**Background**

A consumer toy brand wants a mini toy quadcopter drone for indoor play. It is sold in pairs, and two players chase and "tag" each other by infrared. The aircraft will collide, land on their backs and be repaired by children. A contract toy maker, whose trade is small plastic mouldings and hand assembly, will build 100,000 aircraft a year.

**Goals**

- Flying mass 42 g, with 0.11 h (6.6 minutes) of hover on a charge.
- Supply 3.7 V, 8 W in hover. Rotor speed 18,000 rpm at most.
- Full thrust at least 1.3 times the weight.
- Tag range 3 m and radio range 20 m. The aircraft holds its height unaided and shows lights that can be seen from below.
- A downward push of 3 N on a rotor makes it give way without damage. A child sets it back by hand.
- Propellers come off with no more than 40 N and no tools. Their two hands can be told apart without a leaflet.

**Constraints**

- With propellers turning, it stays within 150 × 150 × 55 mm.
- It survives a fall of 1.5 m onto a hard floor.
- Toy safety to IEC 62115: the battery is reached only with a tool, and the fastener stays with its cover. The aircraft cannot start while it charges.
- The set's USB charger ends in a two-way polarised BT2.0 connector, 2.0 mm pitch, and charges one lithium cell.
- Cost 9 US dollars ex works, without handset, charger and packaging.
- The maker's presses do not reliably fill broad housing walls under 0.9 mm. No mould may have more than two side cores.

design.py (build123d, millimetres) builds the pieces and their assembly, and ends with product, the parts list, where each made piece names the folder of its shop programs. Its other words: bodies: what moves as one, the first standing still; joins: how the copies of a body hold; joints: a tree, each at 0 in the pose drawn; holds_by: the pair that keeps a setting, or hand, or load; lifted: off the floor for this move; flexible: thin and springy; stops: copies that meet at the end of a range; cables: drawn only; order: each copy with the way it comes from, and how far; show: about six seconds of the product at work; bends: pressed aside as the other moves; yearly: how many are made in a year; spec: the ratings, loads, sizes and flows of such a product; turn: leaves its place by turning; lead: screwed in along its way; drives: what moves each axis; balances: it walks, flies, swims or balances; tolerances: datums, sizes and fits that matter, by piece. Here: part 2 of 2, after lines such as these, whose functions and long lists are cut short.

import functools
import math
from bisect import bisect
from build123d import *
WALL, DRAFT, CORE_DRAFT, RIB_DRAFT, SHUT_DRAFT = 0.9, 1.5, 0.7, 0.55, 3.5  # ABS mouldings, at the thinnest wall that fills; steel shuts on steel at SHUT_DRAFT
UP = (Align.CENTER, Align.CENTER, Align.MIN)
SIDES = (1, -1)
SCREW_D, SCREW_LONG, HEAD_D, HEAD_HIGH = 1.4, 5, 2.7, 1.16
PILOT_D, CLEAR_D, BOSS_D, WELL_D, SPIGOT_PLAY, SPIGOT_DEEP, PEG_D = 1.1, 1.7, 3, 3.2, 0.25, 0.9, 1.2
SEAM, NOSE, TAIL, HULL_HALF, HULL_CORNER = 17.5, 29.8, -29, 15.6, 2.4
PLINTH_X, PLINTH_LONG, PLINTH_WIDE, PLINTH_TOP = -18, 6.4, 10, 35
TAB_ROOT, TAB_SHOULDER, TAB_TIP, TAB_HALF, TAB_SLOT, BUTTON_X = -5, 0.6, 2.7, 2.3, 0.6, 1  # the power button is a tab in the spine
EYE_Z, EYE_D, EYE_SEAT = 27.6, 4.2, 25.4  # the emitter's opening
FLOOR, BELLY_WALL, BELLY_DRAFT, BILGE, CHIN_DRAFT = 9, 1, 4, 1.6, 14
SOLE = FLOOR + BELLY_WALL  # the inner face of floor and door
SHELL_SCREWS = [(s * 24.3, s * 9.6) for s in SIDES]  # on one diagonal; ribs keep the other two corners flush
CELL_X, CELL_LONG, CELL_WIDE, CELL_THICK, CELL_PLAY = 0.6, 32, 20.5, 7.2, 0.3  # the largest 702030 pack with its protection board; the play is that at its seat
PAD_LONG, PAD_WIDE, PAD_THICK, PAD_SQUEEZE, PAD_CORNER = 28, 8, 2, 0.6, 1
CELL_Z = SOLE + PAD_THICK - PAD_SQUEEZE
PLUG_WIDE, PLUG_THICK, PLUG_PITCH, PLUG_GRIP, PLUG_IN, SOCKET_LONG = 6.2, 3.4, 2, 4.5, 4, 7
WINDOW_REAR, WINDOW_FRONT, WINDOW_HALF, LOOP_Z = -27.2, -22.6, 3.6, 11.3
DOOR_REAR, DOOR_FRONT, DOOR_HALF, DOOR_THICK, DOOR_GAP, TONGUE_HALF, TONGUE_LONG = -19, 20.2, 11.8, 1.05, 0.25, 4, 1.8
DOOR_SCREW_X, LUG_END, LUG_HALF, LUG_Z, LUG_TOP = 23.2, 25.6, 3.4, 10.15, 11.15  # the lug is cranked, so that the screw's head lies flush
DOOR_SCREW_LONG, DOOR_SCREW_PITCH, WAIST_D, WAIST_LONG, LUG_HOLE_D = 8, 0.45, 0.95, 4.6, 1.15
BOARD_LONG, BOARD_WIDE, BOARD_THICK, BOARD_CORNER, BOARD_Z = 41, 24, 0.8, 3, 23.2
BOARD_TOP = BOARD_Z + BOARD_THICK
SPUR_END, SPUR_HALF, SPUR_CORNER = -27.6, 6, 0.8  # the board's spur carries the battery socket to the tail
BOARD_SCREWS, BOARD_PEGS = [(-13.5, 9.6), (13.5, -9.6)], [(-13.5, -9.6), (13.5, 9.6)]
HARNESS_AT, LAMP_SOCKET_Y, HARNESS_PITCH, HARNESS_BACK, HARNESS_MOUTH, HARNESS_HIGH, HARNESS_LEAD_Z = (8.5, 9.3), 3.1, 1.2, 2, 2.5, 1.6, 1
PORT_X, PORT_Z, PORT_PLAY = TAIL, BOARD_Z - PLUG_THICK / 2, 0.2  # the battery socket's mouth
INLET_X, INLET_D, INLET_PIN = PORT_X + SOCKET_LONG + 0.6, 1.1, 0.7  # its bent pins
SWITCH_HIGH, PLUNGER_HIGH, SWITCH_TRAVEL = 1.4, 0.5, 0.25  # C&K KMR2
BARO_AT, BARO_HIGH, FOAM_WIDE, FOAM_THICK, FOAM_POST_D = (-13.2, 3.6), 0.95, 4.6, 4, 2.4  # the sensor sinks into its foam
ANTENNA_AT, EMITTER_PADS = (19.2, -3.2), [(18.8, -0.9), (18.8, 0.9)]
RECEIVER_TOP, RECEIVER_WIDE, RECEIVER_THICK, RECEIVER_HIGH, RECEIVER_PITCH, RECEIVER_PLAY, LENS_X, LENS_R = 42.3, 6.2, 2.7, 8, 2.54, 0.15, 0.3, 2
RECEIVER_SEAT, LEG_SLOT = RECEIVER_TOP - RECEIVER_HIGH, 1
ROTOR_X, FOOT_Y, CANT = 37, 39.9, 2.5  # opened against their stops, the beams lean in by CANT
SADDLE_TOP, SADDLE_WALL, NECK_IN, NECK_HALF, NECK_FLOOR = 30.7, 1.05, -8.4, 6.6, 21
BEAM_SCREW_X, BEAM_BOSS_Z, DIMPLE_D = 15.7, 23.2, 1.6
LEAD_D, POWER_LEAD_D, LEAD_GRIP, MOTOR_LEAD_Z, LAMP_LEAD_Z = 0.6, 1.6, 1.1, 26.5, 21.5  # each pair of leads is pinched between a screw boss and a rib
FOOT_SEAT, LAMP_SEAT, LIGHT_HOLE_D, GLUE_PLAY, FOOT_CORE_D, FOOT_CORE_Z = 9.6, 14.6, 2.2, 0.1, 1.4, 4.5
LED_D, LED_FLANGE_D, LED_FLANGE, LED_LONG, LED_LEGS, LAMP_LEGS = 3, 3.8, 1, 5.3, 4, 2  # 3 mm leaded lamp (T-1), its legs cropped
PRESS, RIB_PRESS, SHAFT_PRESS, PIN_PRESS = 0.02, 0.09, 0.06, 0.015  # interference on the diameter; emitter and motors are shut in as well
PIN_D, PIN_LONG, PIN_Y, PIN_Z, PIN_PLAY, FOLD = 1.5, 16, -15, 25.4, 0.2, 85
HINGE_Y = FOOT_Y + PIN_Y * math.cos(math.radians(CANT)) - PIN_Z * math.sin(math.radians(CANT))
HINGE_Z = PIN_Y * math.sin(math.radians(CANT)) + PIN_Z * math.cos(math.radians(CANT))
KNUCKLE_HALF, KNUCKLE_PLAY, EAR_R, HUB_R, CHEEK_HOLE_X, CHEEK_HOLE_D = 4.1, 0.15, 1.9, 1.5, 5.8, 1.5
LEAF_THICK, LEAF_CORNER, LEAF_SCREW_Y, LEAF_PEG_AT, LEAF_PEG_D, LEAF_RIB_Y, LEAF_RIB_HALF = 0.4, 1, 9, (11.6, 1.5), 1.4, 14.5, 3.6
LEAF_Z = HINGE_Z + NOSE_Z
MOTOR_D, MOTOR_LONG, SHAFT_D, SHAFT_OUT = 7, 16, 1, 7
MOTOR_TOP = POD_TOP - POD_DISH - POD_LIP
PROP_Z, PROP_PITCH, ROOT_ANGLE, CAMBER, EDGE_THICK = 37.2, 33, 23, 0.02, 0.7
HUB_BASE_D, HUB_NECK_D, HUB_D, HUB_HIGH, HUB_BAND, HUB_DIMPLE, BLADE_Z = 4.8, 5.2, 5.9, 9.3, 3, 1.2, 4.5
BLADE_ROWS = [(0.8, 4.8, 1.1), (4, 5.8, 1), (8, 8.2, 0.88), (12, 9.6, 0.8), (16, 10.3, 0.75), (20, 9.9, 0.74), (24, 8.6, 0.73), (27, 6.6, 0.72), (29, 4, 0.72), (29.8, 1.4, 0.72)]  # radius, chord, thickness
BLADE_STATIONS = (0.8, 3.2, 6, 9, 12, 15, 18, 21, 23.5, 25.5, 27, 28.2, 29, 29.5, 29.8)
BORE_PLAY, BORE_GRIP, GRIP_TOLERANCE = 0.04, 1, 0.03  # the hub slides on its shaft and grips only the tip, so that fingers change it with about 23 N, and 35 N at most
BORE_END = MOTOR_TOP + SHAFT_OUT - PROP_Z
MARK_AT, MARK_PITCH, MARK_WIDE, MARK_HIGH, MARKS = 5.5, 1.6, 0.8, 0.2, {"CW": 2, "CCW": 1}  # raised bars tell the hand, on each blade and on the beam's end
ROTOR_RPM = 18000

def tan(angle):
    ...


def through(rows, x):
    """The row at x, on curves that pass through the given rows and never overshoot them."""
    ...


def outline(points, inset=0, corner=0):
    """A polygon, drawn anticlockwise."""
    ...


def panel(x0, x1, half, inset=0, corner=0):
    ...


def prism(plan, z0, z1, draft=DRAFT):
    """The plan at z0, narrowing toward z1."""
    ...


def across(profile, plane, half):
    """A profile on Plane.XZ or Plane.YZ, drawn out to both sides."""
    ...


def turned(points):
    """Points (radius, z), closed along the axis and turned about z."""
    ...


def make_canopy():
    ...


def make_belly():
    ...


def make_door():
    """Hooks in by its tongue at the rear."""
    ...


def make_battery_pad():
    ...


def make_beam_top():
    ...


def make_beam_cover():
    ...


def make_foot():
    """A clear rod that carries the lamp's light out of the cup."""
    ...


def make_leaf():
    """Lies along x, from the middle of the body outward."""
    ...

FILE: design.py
# ---------------------------------------------------------------- propellers

def blade_line(r, past=0):
    """Trailing edge, middle and leading edge of the blade's mean line at radius r, and its thickness."""
    _, chord, thick = through(BLADE_ROWS, r)
    angle = min(math.atan(PROP_PITCH / (2 * math.pi * r)), math.radians(ROOT_ANGLE))
    reach = 1 + 2 * past / chord
    return [Vector(r, u * chord / 2 * math.cos(angle), BLADE_Z + u * chord / 2 * math.sin(angle) + CAMBER * chord * (1 - u * u)) for u in (-reach, 0, reach)], thick


def blade():
    wires = []
    for r in BLADE_STATIONS:
        mean, thick = blade_line(r)
        ends = [mean[k] + (mean[1] - mean[k]).normalized() * EDGE_THICK / 2 for k in (0, 2)]
        back, face = ([p + Vector(0, 0, s * t / 2) for p, t in zip((ends[0], mean[1], ends[1]), (EDGE_THICK, thick, EDGE_THICK))] for s in SIDES)
        noses = [end + Vector(0, s * EDGE_THICK / 2, 0) for end, s in zip(ends, (-1, 1))]
        wires.append(Wire([Edge.make_spline(back, parameters=[0, 1, 2]), Edge.make_spline([back[2], noses[1], face[2]], tangents=[(0, 1, 0), (0, -1, 0)]),
                           Edge.make_spline(face[::-1], parameters=[0, 1, 2]), Edge.make_spline([face[0], noses[0], back[0]], tangents=[(0, -1, 0), (0, 1, 0)])]))
    return Solid.make_loft(wires)


def blade_mark(r):
    (back, middle, front), thick = blade_line(r)
    ends = [middle + (end - middle) * 0.45 for end in (back, front)]
    return Pos(r, 0) * across(outline([*((p.Y, p.Z) for p in ends), *((0.9 * p.Y, p.Z + thick / 2 + MARK_HIGH) for p in ends[::-1])]), Plane.YZ, MARK_WIDE / 2)


def hub_bore():
    guide, grip = (SHAFT_D + BORE_PLAY) / 2, (SHAFT_D - SHAFT_PRESS) / 2
    return turned([(guide + 0.3, 0), (guide, 0.4), (guide, BORE_END - BORE_GRIP - 0.2), (grip, BORE_END - BORE_GRIP), (grip, BORE_END)])


def propeller(marks):
    """Lifts when it turns anticlockwise, seen from above."""
    low, high = BLADE_Z - HUB_BAND / 2, BLADE_Z + HUB_BAND / 2
    with BuildPart() as p:
        with BuildSketch(Plane.XZ):
            with BuildLine():
                Polyline((HUB_DIMPLE / 2, HUB_HIGH), (HUB_DIMPLE / 2 - 0.05, HUB_HIGH - 0.15), (0, HUB_HIGH - 0.15), (0, 0), (HUB_BASE_D / 2, 0), (HUB_NECK_D / 2, low - 0.8), (HUB_D / 2, low), (HUB_D / 2, high))
                TangentArc((HUB_D / 2, high), (HUB_DIMPLE / 2, HUB_HIGH), tangent=(-tan(6), 1))
            make_face()
        revolve(axis=Axis.Z)
        with PolarLocations(0, 2):
            add(blade() + [blade_mark(MARK_AT + k * MARK_PITCH) for k in range(marks)])
        add(hub_bore(), mode=Mode.SUBTRACT)
    return p.part


def make_propeller_ccw():
    return propeller(MARKS["CCW"])


def make_propeller_cw():
    with BuildPart() as p:
        add(propeller(MARKS["CW"]))
        mirror(about=Plane.XZ, mode=Mode.REPLACE)
    return p.part


# ---------------------------------------------------------------- flight board

def board_holes():
    """x, y, diameter: four mounting holes, the receiver's three legs, the battery socket's two pins."""
    return [*((x, y, CLEAR_D) for x, y in BOARD_SCREWS), *((x, y, PEG_D + 0.3) for x, y in BOARD_PEGS),
            *((PLINTH_X, k * RECEIVER_PITCH, 1) for k in (-1, 0, 1)), *((INLET_X, s * PLUG_PITCH / 2, INLET_D) for s in SIDES)]


def make_board():
    with BuildPart() as p:
        with BuildSketch() as plan:
            RectangleRounded(BOARD_LONG, BOARD_WIDE, BOARD_CORNER)
            add(panel(SPUR_END, 0, SPUR_HALF))
            fillet([v for v in plan.vertices() if abs(abs(v.Y) - SPUR_HALF) < 0.01], SPUR_CORNER)
            for x, y, d in board_holes():
                with Locations((x, y)):
                    Circle(d / 2, mode=Mode.SUBTRACT)
        extrude(amount=BOARD_THICK)
    return p.part


def make_barometer_foam():
    with BuildPart() as p:
        extrude(panel(-FOAM_WIDE / 2, FOAM_WIDE / 2, FOAM_WIDE / 2, corner=PAD_CORNER), FOAM_THICK, dir=(0, 0, 1))
    return p.part


# ---------------------------------------------------------------- bought parts

def make_motor():
    """The can; its front face is at z = 0."""
    with BuildPart() as p:
        Cylinder(MOTOR_D / 2, MOTOR_LONG, align=(Align.CENTER, Align.CENTER, Align.MAX))
        chamfer(p.edges().filter_by(GeomType.CIRCLE), 0.15)
        with Locations((0, 0, 0)):
            Hole(SHAFT_D / 2 + 0.02, MOTOR_LONG - 2)
    return p.part


def make_motor_shaft():
    return turned([(SHAFT_D / 2, 2.05 - MOTOR_LONG), (SHAFT_D / 2, SHAFT_OUT - 0.15), (SHAFT_D / 2 - 0.15, SHAFT_OUT)])


def make_led(legs):
    with BuildPart() as p:
        Cylinder(LED_D / 2, LED_LONG, align=UP)
        fillet(p.edges().sort_by(Axis.Z)[-1], LED_D / 2 - 0.01)
        Cylinder(LED_FLANGE_D / 2, LED_FLANGE, align=UP)
        with Locations(*((s * 1.25, 0, -legs) for s in SIDES)):
            Box(0.5, 0.5, legs, align=UP)
    return p.part


def make_receiver():
    """Stands on z = 0 and looks along +x."""
    legs = RECEIVER_SEAT - BOARD_Z + 0.8
    with BuildPart() as p:
        Box(RECEIVER_THICK, RECEIVER_WIDE, RECEIVER_HIGH, align=UP)
        fillet(p.edges().filter_by(Axis.X).group_by(Axis.Z)[-1], 0.6)
        with Locations((LENS_X, 0, RECEIVER_HIGH - 3.1)):
            Sphere(LENS_R, arc_size3=180, rotation=(0, 0, -90), align=None)
        with Locations(*((0, k * RECEIVER_PITCH, -legs) for k in (-1, 0, 1))):
            Box(0.4, 0.5, legs, align=UP)
    return p.part


def make_cell():
    with BuildPart() as p:
        Box(CELL_LONG, CELL_WIDE, CELL_THICK, align=UP)
        fillet(p.edges().filter_by(Axis.X), 1.2)
    return p.part


def plug_nose(grow):
    """The keyed part of the battery plug, which points along +z."""
    wide, thick = PLUG_WIDE - 1.2, PLUG_THICK - 1.2
    with BuildPart() as p:
        Box(wide, thick + grow, PLUG_IN, align=UP)
        with Locations((wide / 4, thick / 2, 0)):
            Box(0.8, 0.5, PLUG_IN, align=UP)
    return p.part


def make_battery_plug():
    with BuildPart() as p:
        Box(PLUG_WIDE, PLUG_THICK, PLUG_GRIP, align=(Align.CENTER, Align.CENTER, Align.MAX))
        add(plug_nose(0))
    return p.part


def make_battery_socket():
    with BuildPart() as p:
        Box(PLUG_WIDE, PLUG_THICK, SOCKET_LONG, align=UP)
        add(plug_nose(-PRESS), mode=Mode.SUBTRACT)
        half, bend, tip = INLET_PIN / 2, INLET_X - PORT_X, BOARD_TOP + 0.7 - PORT_Z
        with Locations(*((s * PLUG_PITCH / 2, 0) for s in SIDES)):
            add(across(outline([(-half, SOCKET_LONG), (half, SOCKET_LONG), (half, bend - half), (tip, bend - half), (tip, bend + half), (-half, bend + half)]), Plane.YZ, half))
    return p.part


def make_harness_plug(ways, grow=0):
    """Lies in its socket; the leads leave toward -y, and the housing is narrower there, which keys it."""
    half, back, front = (ways * HARNESS_PITCH + 0.9 + grow) / 2, HARNESS_BACK - 0.5, 0.3 - HARNESS_MOUTH
    side = [(half, back), (half, front + 1), (half - 0.3, front + 1), (half - 0.3, front)]
    return prism(outline([*side, *((-x, y) for x, y in side[::-1])]), 0.3, HARNESS_HIGH, 0)


def make_harness_socket(ways):
    with BuildPart() as p:
        with Locations((0, (HARNESS_BACK - HARNESS_MOUTH) / 2)):
            Box(ways * HARNESS_PITCH + 1.8, HARNESS_BACK + HARNESS_MOUTH, HARNESS_HIGH - 0.2, align=UP)
        add(make_harness_plug(ways, -PRESS), mode=Mode.SUBTRACT)
        with Locations((0, -HARNESS_MOUTH, HARNESS_LEAD_Z - 0.4)):
            Box(ways * HARNESS_PITCH, 1, 2, align=UP, mode=Mode.SUBTRACT)
    return p.part


def make_switch():
    with BuildPart() as p:
        Box(4.2, 2.8, SWITCH_HIGH, align=UP)
        with Locations((0, 0, SWITCH_HIGH)):
            Hole(0.85, 0.6)
    return p.part


def make_plunger():
    return turned([(0.8, SWITCH_HIGH - 0.6 + SWITCH_TRAVEL), (0.8, SWITCH_HIGH + PLUNGER_HIGH)])


def make_barometer():
    with BuildPart() as p:
        Box(2, 2.5, BARO_HIGH, align=UP)
    return p.part


def make_screw():
    return turned([(0.15, -SCREW_LONG), (SCREW_D / 2, 0.8 * SCREW_D - SCREW_LONG), (SCREW_D / 2, 0), (HEAD_D / 2, 0), (HEAD_D / 2, 0.67), (0.95, HEAD_HIGH)])


def make_door_screw():
    return turned([(0.15, -DOOR_SCREW_LONG), (SCREW_D / 2, 0.5 * SCREW_D - DOOR_SCREW_LONG), (SCREW_D / 2, -WAIST_LONG), (WAIST_D / 2, -WAIST_LONG), (WAIST_D / 2, 0),
                   (HEAD_D / 2, 0), (HEAD_D / 2, 0.67), (0.95, HEAD_HIGH)])


def make_pin():
    with BuildPart() as p:
        Cylinder(PIN_D / 2, PIN_LONG, align=UP)
        chamfer(p.edges().filter_by(GeomType.CIRCLE), 0.15)
        with PolarLocations(0, 3):  # the burrs beside its three taper grooves, which bite into the front cheek
            add(across(outline([(PIN_D / 2 - 0.1, PIN_LONG / 2), (PIN_D / 2 + 0.035, PIN_LONG - 1), (PIN_D / 2 - 0.1, PIN_LONG - 0.4)]), Plane.XZ, 0.1))
    return p.part


# ---------------------------------------------------------------- assembly

LEFT = Location((0, FOOT_Y, 0), (CANT, 0, 0))
BEAMS = {"left": LEFT, "right": Rot(0, 0, 180) * LEFT}
# Each rotor: its beam, its end of that beam, its hand, and the angle at which its blades stand
ROTORS = {"front left": ("left", 1, "CW", 131), "rear left": ("left", -1, "CCW", 51), "rear right": ("right", 1, "CW", 122), "front right": ("right", -1, "CCW", 43)}
FROM_BELOW = Rot(180, 0, 0)


def on_rotors(z, turn=Location(), hand=None):
    return [BEAMS[beam] * Pos(end * ROTOR_X, 0, z) * (Rot(0, 0, angle) if hand else turn) for beam, end, its, angle in ROTORS.values() if hand in (None, its)]


def under_board(x, y, turn):
    return Location((x, y, BOARD_Z), (0, 0, turn)) * FROM_BELOW


if __name__ == "__main__":
    top, cover, foot, leaf, lamp, screw, pin = make_beam_top(), make_beam_cover(), make_foot(), make_leaf(), make_led(LAMP_LEGS), make_screw(), make_pin()
    motor, shaft, cw, ccw = make_motor(), make_motor_shaft(), make_propeller_cw(), make_propeller_ccw()
    harness_socket, harness_plug, lamp_socket, lamp_plug = make_harness_socket(2), make_harness_plug(2), make_harness_socket(4), make_harness_plug(4)
    for_motors = [under_board(s * t * HARNESS_AT[0], s * HARNESS_AT[1], s * t * 90) for s in SIDES for t in SIDES]
    for_lamps = [under_board(0, s * LAMP_SOCKET_Y, 90 - s * 90) for s in SIDES]
    mated = Location((PORT_X, 0, PORT_Z), (0, 90, 90))
    assembly = Compound(children=[
        Location() * make_canopy(),  # Canopy-1
        Location() * make_belly(),  # Belly-1
        Location() * make_door(),  # Battery door-1
        Pos(CELL_X, 0, SOLE) * make_battery_pad(),  # Battery pad-1
        Pos(CELL_X, 0, CELL_Z) * make_cell(),  # Battery-1
        Pos(0, 0, BOARD_Z) * make_board(),  # Flight board-1
        Pos(BUTTON_X, 0, BOARD_TOP) * make_switch(),  # Power switch-1
        Pos(BUTTON_X, 0, BOARD_TOP) * make_plunger(),  # Power switch plunger-1
        Pos(*BARO_AT, BOARD_TOP) * make_barometer(),  # Barometer-1
        Pos(*BARO_AT, BOARD_TOP) * make_barometer_foam(),  # Barometer foam-1
        mated * make_battery_socket(),  # Battery socket-1
        mated * make_battery_plug(),  # Battery plug-1
        *[place * harness_socket for place in for_motors],  # Harness socket
        *[place * harness_plug for place in for_motors],  # Harness plug
        *[place * lamp_socket for place in for_lamps],  # Lamp socket
        *[place * lamp_plug for place in for_lamps],  # Lamp plug
        Location((PLINTH_X, 0, RECEIVER_SEAT), (0, 0, 180)) * make_receiver(),  # Infrared receiver-1
        Location((EYE_SEAT - LED_FLANGE, 0, EYE_Z), (0, 90, 90)) * make_led(LED_LEGS),  # Infrared emitter-1
        *[Location((0, 0, LEAF_Z), (0, 0, s * 90)) * leaf for s in SIDES],  # Detent leaf
        *[Location((-PIN_LONG / 2, s * HINGE_Y, HINGE_Z), (0, 90, 0)) * pin for s in SIDES],  # Hinge pin
        *[beam * top for beam in BEAMS.values()],  # Beam top
        *[beam * cover for beam in BEAMS.values()],  # Beam cover
        *[place * foot for place in on_rotors(0)],  # Foot
        *[place * lamp for place in on_rotors(LAMP_SEAT + LED_FLANGE, FROM_BELOW)],  # Foot lamp
        *[place * motor for place in on_rotors(MOTOR_TOP, hand="CW")],  # Motor CW
        *[place * shaft for place in on_rotors(MOTOR_TOP, hand="CW")],  # Motor CW shaft
        *[place * cw for place in on_rotors(PROP_Z, hand="CW")],  # Propeller CW
        *[place * motor for place in on_rotors(MOTOR_TOP, hand="CCW")],  # Motor CCW
        *[place * shaft for place in on_rotors(MOTOR_TOP, hand="CCW")],  # Motor CCW shaft
        *[place * ccw for place in on_rotors(PROP_Z, hand="CCW")],  # Propeller CCW
        *[beam * Pos(s * BEAM_SCREW_X, 0, BEAM_BOSS_Z - WALL) * FROM_BELOW * screw for beam in BEAMS.values() for s in SIDES],  # Beam screw
        *[Pos(0, s * LEAF_SCREW_Y, LEAF_Z) * FROM_BELOW * screw for s in SIDES],  # Leaf screw
        *[Pos(x, y, BOARD_Z) * FROM_BELOW * screw for x, y in BOARD_SCREWS],  # Board screw
        *[Pos(x, y, SEAM - WALL) * FROM_BELOW * screw for x, y in SHELL_SCREWS],  # Shell screw
        Pos(DOOR_SCREW_X, 0, LUG_Z) * FROM_BELOW * make_door_screw(),  # Door screw-1
    ])


def spot(beam, *point):
    return list((BEAMS[beam] * Pos(*point)).position)


def way(beam, *direction):
    return [b - a for a, b in zip(spot(beam, 0, 0, 0), spot(beam, *direction))]


def harness(beam, end, lane):
    """One of the four leads from a pod to the board: lanes 0 and 1 feed the lamp, 2 and 3 the motor. In the hull each has a bend that takes up the fold."""
    y, bottom, second = (-0.55, 0.55, -1.4, 1.4)[lane], MOTOR_TOP - MOTOR_LONG, lane % 2
    track, out = 1.3 - 0.8 * second, math.copysign(1, spot(beam, 0, 0, 0)[1])
    level = BOARD_Z - HARNESS_LEAD_Z
    if lane < 2:
        gripped, under_hub = (BEAM_SCREW_X, -WELL_D / 2 - WALL - LEAD_GRIP + 0.25 + 0.55 * second, LAMP_LEAD_Z), PIN_Z - HUB_R - 1.1
        points = [((ROTOR_X + 1.25 * math.copysign(1, y), y, LAMP_SEAT + LED_FLANGE + LAMP_LEGS - 0.6), (-1, 0, 0)), ((ROTOR_X - 6, y, bottom + 0.2), (-1, 0, 0.6))]
        pin = (1.5 - second) * HARNESS_PITCH
        hull = [((track, 15, level - 2.2), (0, -1, -0.3)), ((pin, 11, level - 2.4), (0, -1, 0.3)), ((pin, LAMP_SOCKET_Y + HARNESS_MOUTH - 0.3, level), (0, -1, 0))]
    else:
        gripped, under_hub = (BEAM_SCREW_X, -BOSS_D / 2 - LEAD_GRIP + 0.23 + 0.55 * second, MOTOR_LEAD_Z), PIN_Z - HUB_R - 0.45
        points = [((ROTOR_X + 0.6, y, bottom), (0, 0, -1)), ((ROTOR_X - 1.6, y, bottom - 2.2), (-1, 0, 0)), ((ROTOR_X - 6, y, bottom + 0.5), (-1, 0, 0.8))]
        pin = HARNESS_AT[1] + (0.5 - second) * HARNESS_PITCH
        hull = [((track, pin + 4.5, level - 0.4), (0, -1, 0)), ((HARNESS_AT[0] - HARNESS_MOUTH + 0.3, pin, level), (1, 0, 0))]
    points += [(gripped, (-1, 0, 0)), ((4.4, -2.1 + 0.8 * second, under_hub - 0.4), (-1, 0, 0)), ((track, -5.2, under_hub - 0.2), (0, -1, 0)), ((track, NECK_IN - 1, under_hub), (0, -1, 0))]
    hull = [((track, HINGE_Y - 1, under_hub + HINGE_Z - PIN_Z), (0, -1, -0.1)), *hull]
    return [*([f"{beam} beam", spot(beam, end * p[0], *p[1:]), way(beam, end * d[0], *d[1:])] for p, d in points),
            *(["frame", [out * end * p[0], out * p[1], p[2]], [out * end * d[0], out * d[1], d[2]]] for p, d in hull)]


def cell_lead(s):
    """From the cell out through the window, and round a loop into the back of its plug."""
    y, back, radius = s * PLUG_PITCH / 2, PORT_X - PLUG_GRIP, 3.2 * POWER_LEAD_D
    sweep = PORT_Z - radius - LOOP_Z
    points = [((CELL_X - CELL_LONG / 2, CELL_Z + CELL_THICK / 2), (-1, 0)), ((WINDOW_REAR, LOOP_Z), (-1, 0)), ((back - radius + sweep, LOOP_Z), (-1, 0)),
              ((back - radius, PORT_Z - radius), (0, 1)), ((back, PORT_Z), (1, 0))]
    return [["frame", [x, y, z], [u, 0, w]] for (x, z), (u, w) in points]


def emitter_lead(x, y):
    """From a leg of the emitter to its hole in the board, with a loop that lets the board be taken down."""
    points = [((2.4, 3.4), (-1, 0.5)), ((-3.6, 6.6), (-1, 0)), ((-5.9, 4.3), (0, -1)), ((-3.6, 2.1), (1, 0)), ((-2.1, 2.1), (1, 0)), ((0, 0), (0, -1))]
    return [["frame", [x + dx, y, BOARD_TOP + dz], [u, 0, w]] for (dx, dz), (u, w) in points]


def beam_steps(beam, n):
    up, down, pair = way(beam, 0, 0, 1), way(beam, 0, 0, -1), (2 * n - 1, 2 * n)
    return [{"group": f"{beam} cover", "steps": [
                {"put": [f"Beam cover-{n}"]},
                {"put": [f"Foot-{k}" for k in pair], "from": down, "travel": 6},
                {"put": [f"Foot lamp-{k}" for k in pair], "from": up, "travel": 16}]},
            {"group": f"{beam} beam", "steps": [
                {"put": [f"Beam top-{n}"]},
                *({"put": [f"Motor {hand}-{n}", f"Motor {hand} shaft-{n}"], "from": down, "travel": 24} for hand in ("CW", "CCW")),
                {"put": [f"@{beam} cover"], "from": down, "travel": 12},
                {"put": [f"Beam screw-{k}" for k in pair], "from": down, "travel": 12}]}]


def copies(name, count):
    return [f"{name}-{k + 1}" for k in range(count)]


NUMBER = {"left": 1, "right": 2}
BELOW, ABOVE = [0, 0, -1], [0, 0, 1]
PLUGS, SOCKETS = ([*copies(f"Harness {half}", 4), *copies(f"Lamp {half}", 2)] for half in ("plug", "socket"))
SHELL, BLADE = {"material": "ABS", "finish": "#17171a plastic"}, {"material": "PP", "finish": "#38383b plastic"}
MOTOR = "coreless brushed DC motor 7 x 16 mm, 3.7 V, 1.5 A loaded, 48000 rpm unloaded, {}"
SWITCH = "tactile switch 4.2 x 2.8 mm, C&K KMR2"
CONNECTOR = {"material": "PA6", "finish": "white plastic"}
SCREW = {"bought": f"TAPPING {SCREW_D}x{SCREW_LONG}", "finish": "blackened steel"}

product = {
    "name": "Mini toy quadcopter drone",
    "yearly": 100000,
    "pieces": {
        "Canopy": {"folder": "canopy", **SHELL},
        "Belly": {"folder": "belly", **SHELL},
        "Battery door": {"folder": "battery_door", **SHELL},
        "Beam top": {"folder": "beam_top", **SHELL},
        "Beam cover": {"folder": "beam_cover", **SHELL},
        "Foot": {"folder": "foot", "material": "PC", "finish": "clear"},
        "Propeller CW": {"folder": "propeller_cw", **BLADE},
        "Propeller CCW": {"folder": "propeller_ccw", **BLADE},
        "Detent leaf": {"folder": "detent_leaf", "material": "stainless spring steel 301", "finish": "stainless steel", "flexible": True},
        "Battery pad": {"folder": "battery_pad", "material": "foam", "finish": "dark grey foam"},
        "Barometer foam": {"folder": "barometer_foam", "material": "foam", "finish": "dark grey foam"},
        "Flight board": {"folder": "flight_board", "material": "FR4", "finish": "green plastic"},
        **{f"Motor {hand}": {"bought": MOTOR.format(hand), "material": "steel", "finish": "nickel", "grams": 3.15} for hand in ("CW", "CCW")},
        **{f"Motor {hand} shaft": {"bought": MOTOR.format(hand), "material": "steel", "finish": "steel", "grams": 0.15} for hand in ("CW", "CCW")},
        "Battery": {"bought": "lithium polymer cell 702030, 3.7 V 0.25 Ah 25C, with protection board and thermistor", "finish": "aluminium", "grams": 7},
        "Battery plug": {"bought": "polarised battery plug BT2.0, 2 ways, shrouded, gold-plated round contacts, 9 A", **CONNECTOR, "grams": 0.2},
        "Battery socket": {"bought": "polarised battery socket BT2.0, 2 ways, right-angle pins, gold-plated round contacts, 9 A", **CONNECTOR, "grams": 0.2},
        "Harness plug": {"bought": "plug Molex Pico-EZmate 78172-0002, 2 ways, 3 A", **CONNECTOR, "grams": 0.03},
        "Harness socket": {"bought": "socket Molex Pico-EZmate 78171-0002, 2 ways, 3 A", **CONNECTOR, "grams": 0.03},
        "Lamp plug": {"bought": "plug Molex Pico-EZmate 78172-0004, 4 ways, 2 A", **CONNECTOR, "grams": 0.05},
        "Lamp socket": {"bought": "socket Molex Pico-EZmate 78171-0004, 4 ways, 2 A", **CONNECTOR, "grams": 0.05},
        "Power switch": {"bought": SWITCH, "finish": "steel", "grams": 0.04},
        "Power switch plunger": {"bought": SWITCH, "finish": "black plastic", "grams": 0.01},
        "Barometer": {"bought": "pressure sensor Bosch BMP280", "finish": "steel", "grams": 0.01},
        "Infrared receiver": {"bought": "infrared receiver module, 38 kHz, 2.5 V", "finish": "#0c1418 plastic", "grams": 0.25},
        "Infrared emitter": {"bought": "infrared LED 3 mm, 940 nm, 1.3 V, 0.06 W", "finish": "clear", "grams": 0.1},
        "Foot lamp": {"bought": "LED 3 mm, red, 2 V, 0.02 W", "finish": "clear", "grams": 0.05},
        "Hinge pin": {"bought": f"grooved pin ISO 8745 {PIN_D} x {PIN_LONG}", "material": "steel", "finish": "steel", "grams": 0.22},
        **{f"{name} screw": SCREW for name in ("Beam", "Leaf", "Board", "Shell")},
        "Door screw": {"bought": f"captive pan-head tapping screw {SCREW_D} x {DOOR_SCREW_LONG}, waisted", "material": "steel", "finish": "blackened steel",
                       "threads": [{"male": True, "d": SCREW_D, "pitch": -DOOR_SCREW_PITCH, "from": [0, 0, -WAIST_LONG], "to": [0, 0, -DOOR_SCREW_LONG]}]},
    },
    "tolerances": {f"Propeller {hand}": {"features": [{"at": [0, 0, BORE_END - BORE_GRIP / 2], "size": [-GRIP_TOLERANCE, GRIP_TOLERANCE]}]} for hand in ("CW", "CCW")},
    "bodies": {
        "frame": ["Canopy-1"],
        **{f"{beam} beam": [f"Beam top-{n}", f"Beam cover-{n}", f"Motor CW-{n}", f"Motor CCW-{n}",
                            *(f"{name}-{k}" for name in ("Foot", "Foot lamp", "Beam screw") for k in (2 * n - 1, 2 * n))] for beam, n in NUMBER.items()},
        **{f"{name} rotor": [f"Motor {hand} shaft-{NUMBER[beam]}", f"Propeller {hand}-{NUMBER[beam]}"] for name, (beam, _, hand, _) in ROTORS.items()},
        "plunger": ["Power switch plunger-1"],
    },
    "joins": [
        *([f"Motor {hand}-{n}", f"Beam top-{n}", "press"] for hand in ("CW", "CCW") for n in (1, 2)),
        *([f"Motor {hand} shaft-{n}", f"Propeller {hand}-{n}", "press"] for hand in ("CW", "CCW") for n in (1, 2)),
        *([f"{name}-{k}", f"Beam cover-{(k + 1) // 2}", "glue"] for k in (1, 2, 3, 4) for name in ("Foot", "Foot lamp")),
        ["Infrared receiver-1", "Canopy-1", "glue"],
        *([copy, "Canopy-1", "press"] for copy in ("Infrared emitter-1", *copies("Hinge pin", 2))),
        *([copy, "Flight board-1", "solder"] for copy in ("Power switch-1", "Barometer-1", "Battery socket-1", "Infrared receiver-1", *SOCKETS)),
        *([plug, socket, "press"] for plug, socket in zip(PLUGS, SOCKETS)),
        ["Battery plug-1", "Battery socket-1", "press"],
        ["Barometer foam-1", "Canopy-1", "glue"],  # taped to a post, which squeezes its bare face over the sensor
        ["Battery pad-1", "Battery door-1", "glue"],
    ],
    "joints": [
        *({"name": f"{beam} fold", "type": "hinge", "on": "frame", "moves": f"{beam} beam", "at": spot(beam, 0, PIN_Y, PIN_Z), "axis": way(beam, -1, 0, 0),
           "range": [0, FOLD], "lifted": True, "holds_by": [f"Detent leaf-{n}", f"Beam top-{n}"]} for beam, n in NUMBER.items()),
        *({"name": f"{name} rotor", "type": "hinge", "on": f"{beam} beam", "moves": f"{name} rotor", "at": spot(beam, end * ROTOR_X, 0, MOTOR_TOP),
           "axis": way(beam, 0, 0, 1)} for name, (beam, end, _, _) in ROTORS.items()),
        {"name": "switch", "type": "slide", "on": "frame", "moves": "plunger", "at": [BUTTON_X, 0, BOARD_TOP + SWITCH_HIGH], "axis": BELOW, "range": [0, SWITCH_TRAVEL]},
    ],
    "stops": [*({"joint": f"{beam} fold", "at": 0, "between": [f"Beam top-{n}", "Canopy-1"]} for beam, n in NUMBER.items()),
              *({"joint": f"{beam} fold", "at": FOLD, "between": [f"Beam cover-{n}", "Belly-1"]} for beam, n in NUMBER.items())],
    # The leaf presses with 11 N at either end and 21 N over centre; the open beam folds under about 2 N on its top.
    "bends": [[f"Detent leaf-{n}", f"Beam top-{n}"] for n in (1, 2)],
    # Direct drive, 0.72 mN m per ampere, a winding of 0.8 ohms. At 50 g with all leads, each rotor hovers on 0.64 mN m at 14,800 rpm and 1 A.
    # At full throttle it lifts 18.5 gf on 0.95 mN m and 1.42 A: together 1.5 times the weight. With 0.15 ohms in the cell and 0.14 in each
    # motor's branch that takes a cell at 3.56 V; at 3.5 V the four still lift 71 gf.
    "drives": [{"joint": f"{name} rotor", "by": [f"Motor {hand}-{NUMBER[beam]}", f"Motor {hand} shaft-{NUMBER[beam]}"],
                "rated": 0.00065, "peak": 0.00095, "speed": ROTOR_RPM * 6, "brake": False} for name, (beam, _, hand, _) in ROTORS.items()],
    "balances": True,

    # Rails: VBAT, 3.7 V from the cell through its silicone leads (22 AWG, 7 A) and plug (9 A), 2.7 A in hover and 6.2 A at most, for motors, lamps and emitter;
    #   +2V5, 60 mA from regulator U5, for controller, gyro, barometer, radio and receiver.
    #   The cell is charged through its own plug, pulled off the aircraft; its protection board, which reads the thermistor, guards charge and discharge.
    # The power button starts U5 and the controller holds it on; its watchdog lets go if it hangs. With U5 off, the gates' pull-downs keep all four motors off.
    # Motors: low-side switches Q1 to Q4, two leads of 28 AWG each through beam and neck to a plug of their own (3 A).
    #   All four plugs are wired alike: pin 1 is VBAT (red or white), pin 2 the switched minus (blue or black).
    #   By shunts R26 to R29 the controller limits each motor to 1.5 A, and stops all four when one is blocked for 0.2 s.
    #   By the duty it gives each motor 2.49 V at most, which holds the rotors to 18,000 rpm.
    # Foot lamps: Q5 (front) and Q6 (rear), two leads each to the beam's lamp plug. Emitter: Q7, two leads soldered to the board.
    # The receiver looks rearward, and the board's contacts for its outer legs are laid out to match.
    # Receiver, gyro and barometer are soldered to the board; the radio has a 30 mm wire. No brakes or encoders; the stop is on the handset.
    # Motor leads are pinched in the beam's top and lamp leads in its cover. When a beam folds, 5 mm of them slide into the bends under the board.
    "cables": [
        *({"d": LEAD_D, "finish": f"{colour} plastic", "through": harness(beam, end, lane)} for beam, end, hand, _ in ROTORS.values()
          for lane, colour in enumerate(("black", "yellow", *(("blue", "red") if hand == "CW" else ("white", "black"))))),
        *({"d": POWER_LEAD_D, "finish": f"{colour} rubber", "through": cell_lead(s)} for s, colour in ((1, "red"), (-1, "black"))),
        *({"d": LEAD_D, "finish": f"{colour} plastic", "through": emitter_lead(*pad)} for pad, colour in zip(EMITTER_PADS, ("black", "red"))),
        {"d": LEAD_D, "finish": "white plastic", "through": [["frame", [*ANTENNA_AT, BOARD_TOP], ABOVE], ["frame", [ANTENNA_AT[0] - 5, ANTENNA_AT[1], BOARD_TOP + 6], [-1, 0, 0]],
                                                             ["frame", [ANTENNA_AT[0] - 26, ANTENNA_AT[1], BOARD_TOP + 6], [-1, 0, 0]]]},
    ],
    "order": [
        *beam_steps("left", 1), *beam_steps("right", 2),
        {"group": "board", "steps": [
            {"put": ["Flight board-1"]},
            {"put": ["Power switch-1", "Power switch plunger-1"], "from": ABOVE, "travel": 5},
            {"put": ["Barometer-1"], "from": ABOVE, "travel": 5},
            {"put": ["Battery socket-1", *SOCKETS], "from": BELOW, "travel": 5}]},
        {"group": "door", "steps": [{"put": ["Battery door-1"]}, {"put": ["Battery pad-1"], "from": ABOVE, "travel": 5}]},
        {"put": ["Canopy-1"]},
        {"put": ["Infrared emitter-1"], "path": [[-6, 0, 0], [0, 0, -16]]},
        {"put": copies("Detent leaf", 2), "from": BELOW, "travel": 14},
        {"put": copies("Leaf screw", 2), "from": BELOW, "travel": 18},
        {"put": ["Barometer foam-1"], "from": BELOW, "travel": 14},
        {"put": ["Infrared receiver-1"], "from": ABOVE, "travel": 16},
        {"put": ["@board"], "from": BELOW, "travel": 16},
        {"put": copies("Board screw", 2), "from": BELOW, "travel": 14},  # then the receiver's legs are soldered from below
        *({"put": [f"@{beam} beam"], "from": BELOW, "travel": 30} for beam in NUMBER),
        {"put": copies("Hinge pin", 2), "from": [1, 0, 0], "travel": 20},
        {"put": PLUGS, "from": BELOW, "travel": 8},
        {"put": ["Belly-1"], "from": BELOW, "travel": 25},
        {"put": copies("Shell screw", 2), "from": BELOW, "travel": 18},
        *({"put": [f"Propeller {hand}-{n}" for hand in ("CW", "CCW")], "from": way(beam, 0, 0, 1), "travel": 10} for beam, n in NUMBER.items()),
        {"put": ["Battery-1"], "from": BELOW, "travel": 11},  # its plug is threaded out through the window first
        {"put": ["@door"], "turn": {"at": [DOOR_REAR + DOOR_GAP, 0, FLOOR], "axis": [0, 1, 0], "angle": 20}, "path": [[3.3, 0, -1.2], [0, 0, -8]]},
        {"put": ["Door screw-1"], "from": BELOW, "travel": 11, "lead": DOOR_SCREW_PITCH, "at": [DOOR_SCREW_X, 0, LUG_Z]},
        {"put": ["Battery plug-1"], "from": [-1, 0, 0], "travel": 6},
    ],
    "show": [
        {"move": {"left fold": FOLD, "right fold": FOLD}, "seconds": 1},
        {"move": {"left fold": 0, "right fold": 0}, "seconds": 1},
        {"move": {"switch": SWITCH_TRAVEL}, "seconds": 0.2},
        {"move": {"switch": 0}, "light": True, "seconds": 0.3},
        {"move": {f"{name} rotor": 2880 * (1 if hand == "CCW" else -1) for name, (_, _, hand, _) in ROTORS.items()}, "seconds": 3.6, "steady": True},
    ],
    "spec": {"grams": 42, "volts": 3.7, "watts": 8, "run_hours": 0.11, "use": "toy", "drop_mm": 1500, "rpm": ROTOR_RPM},
}
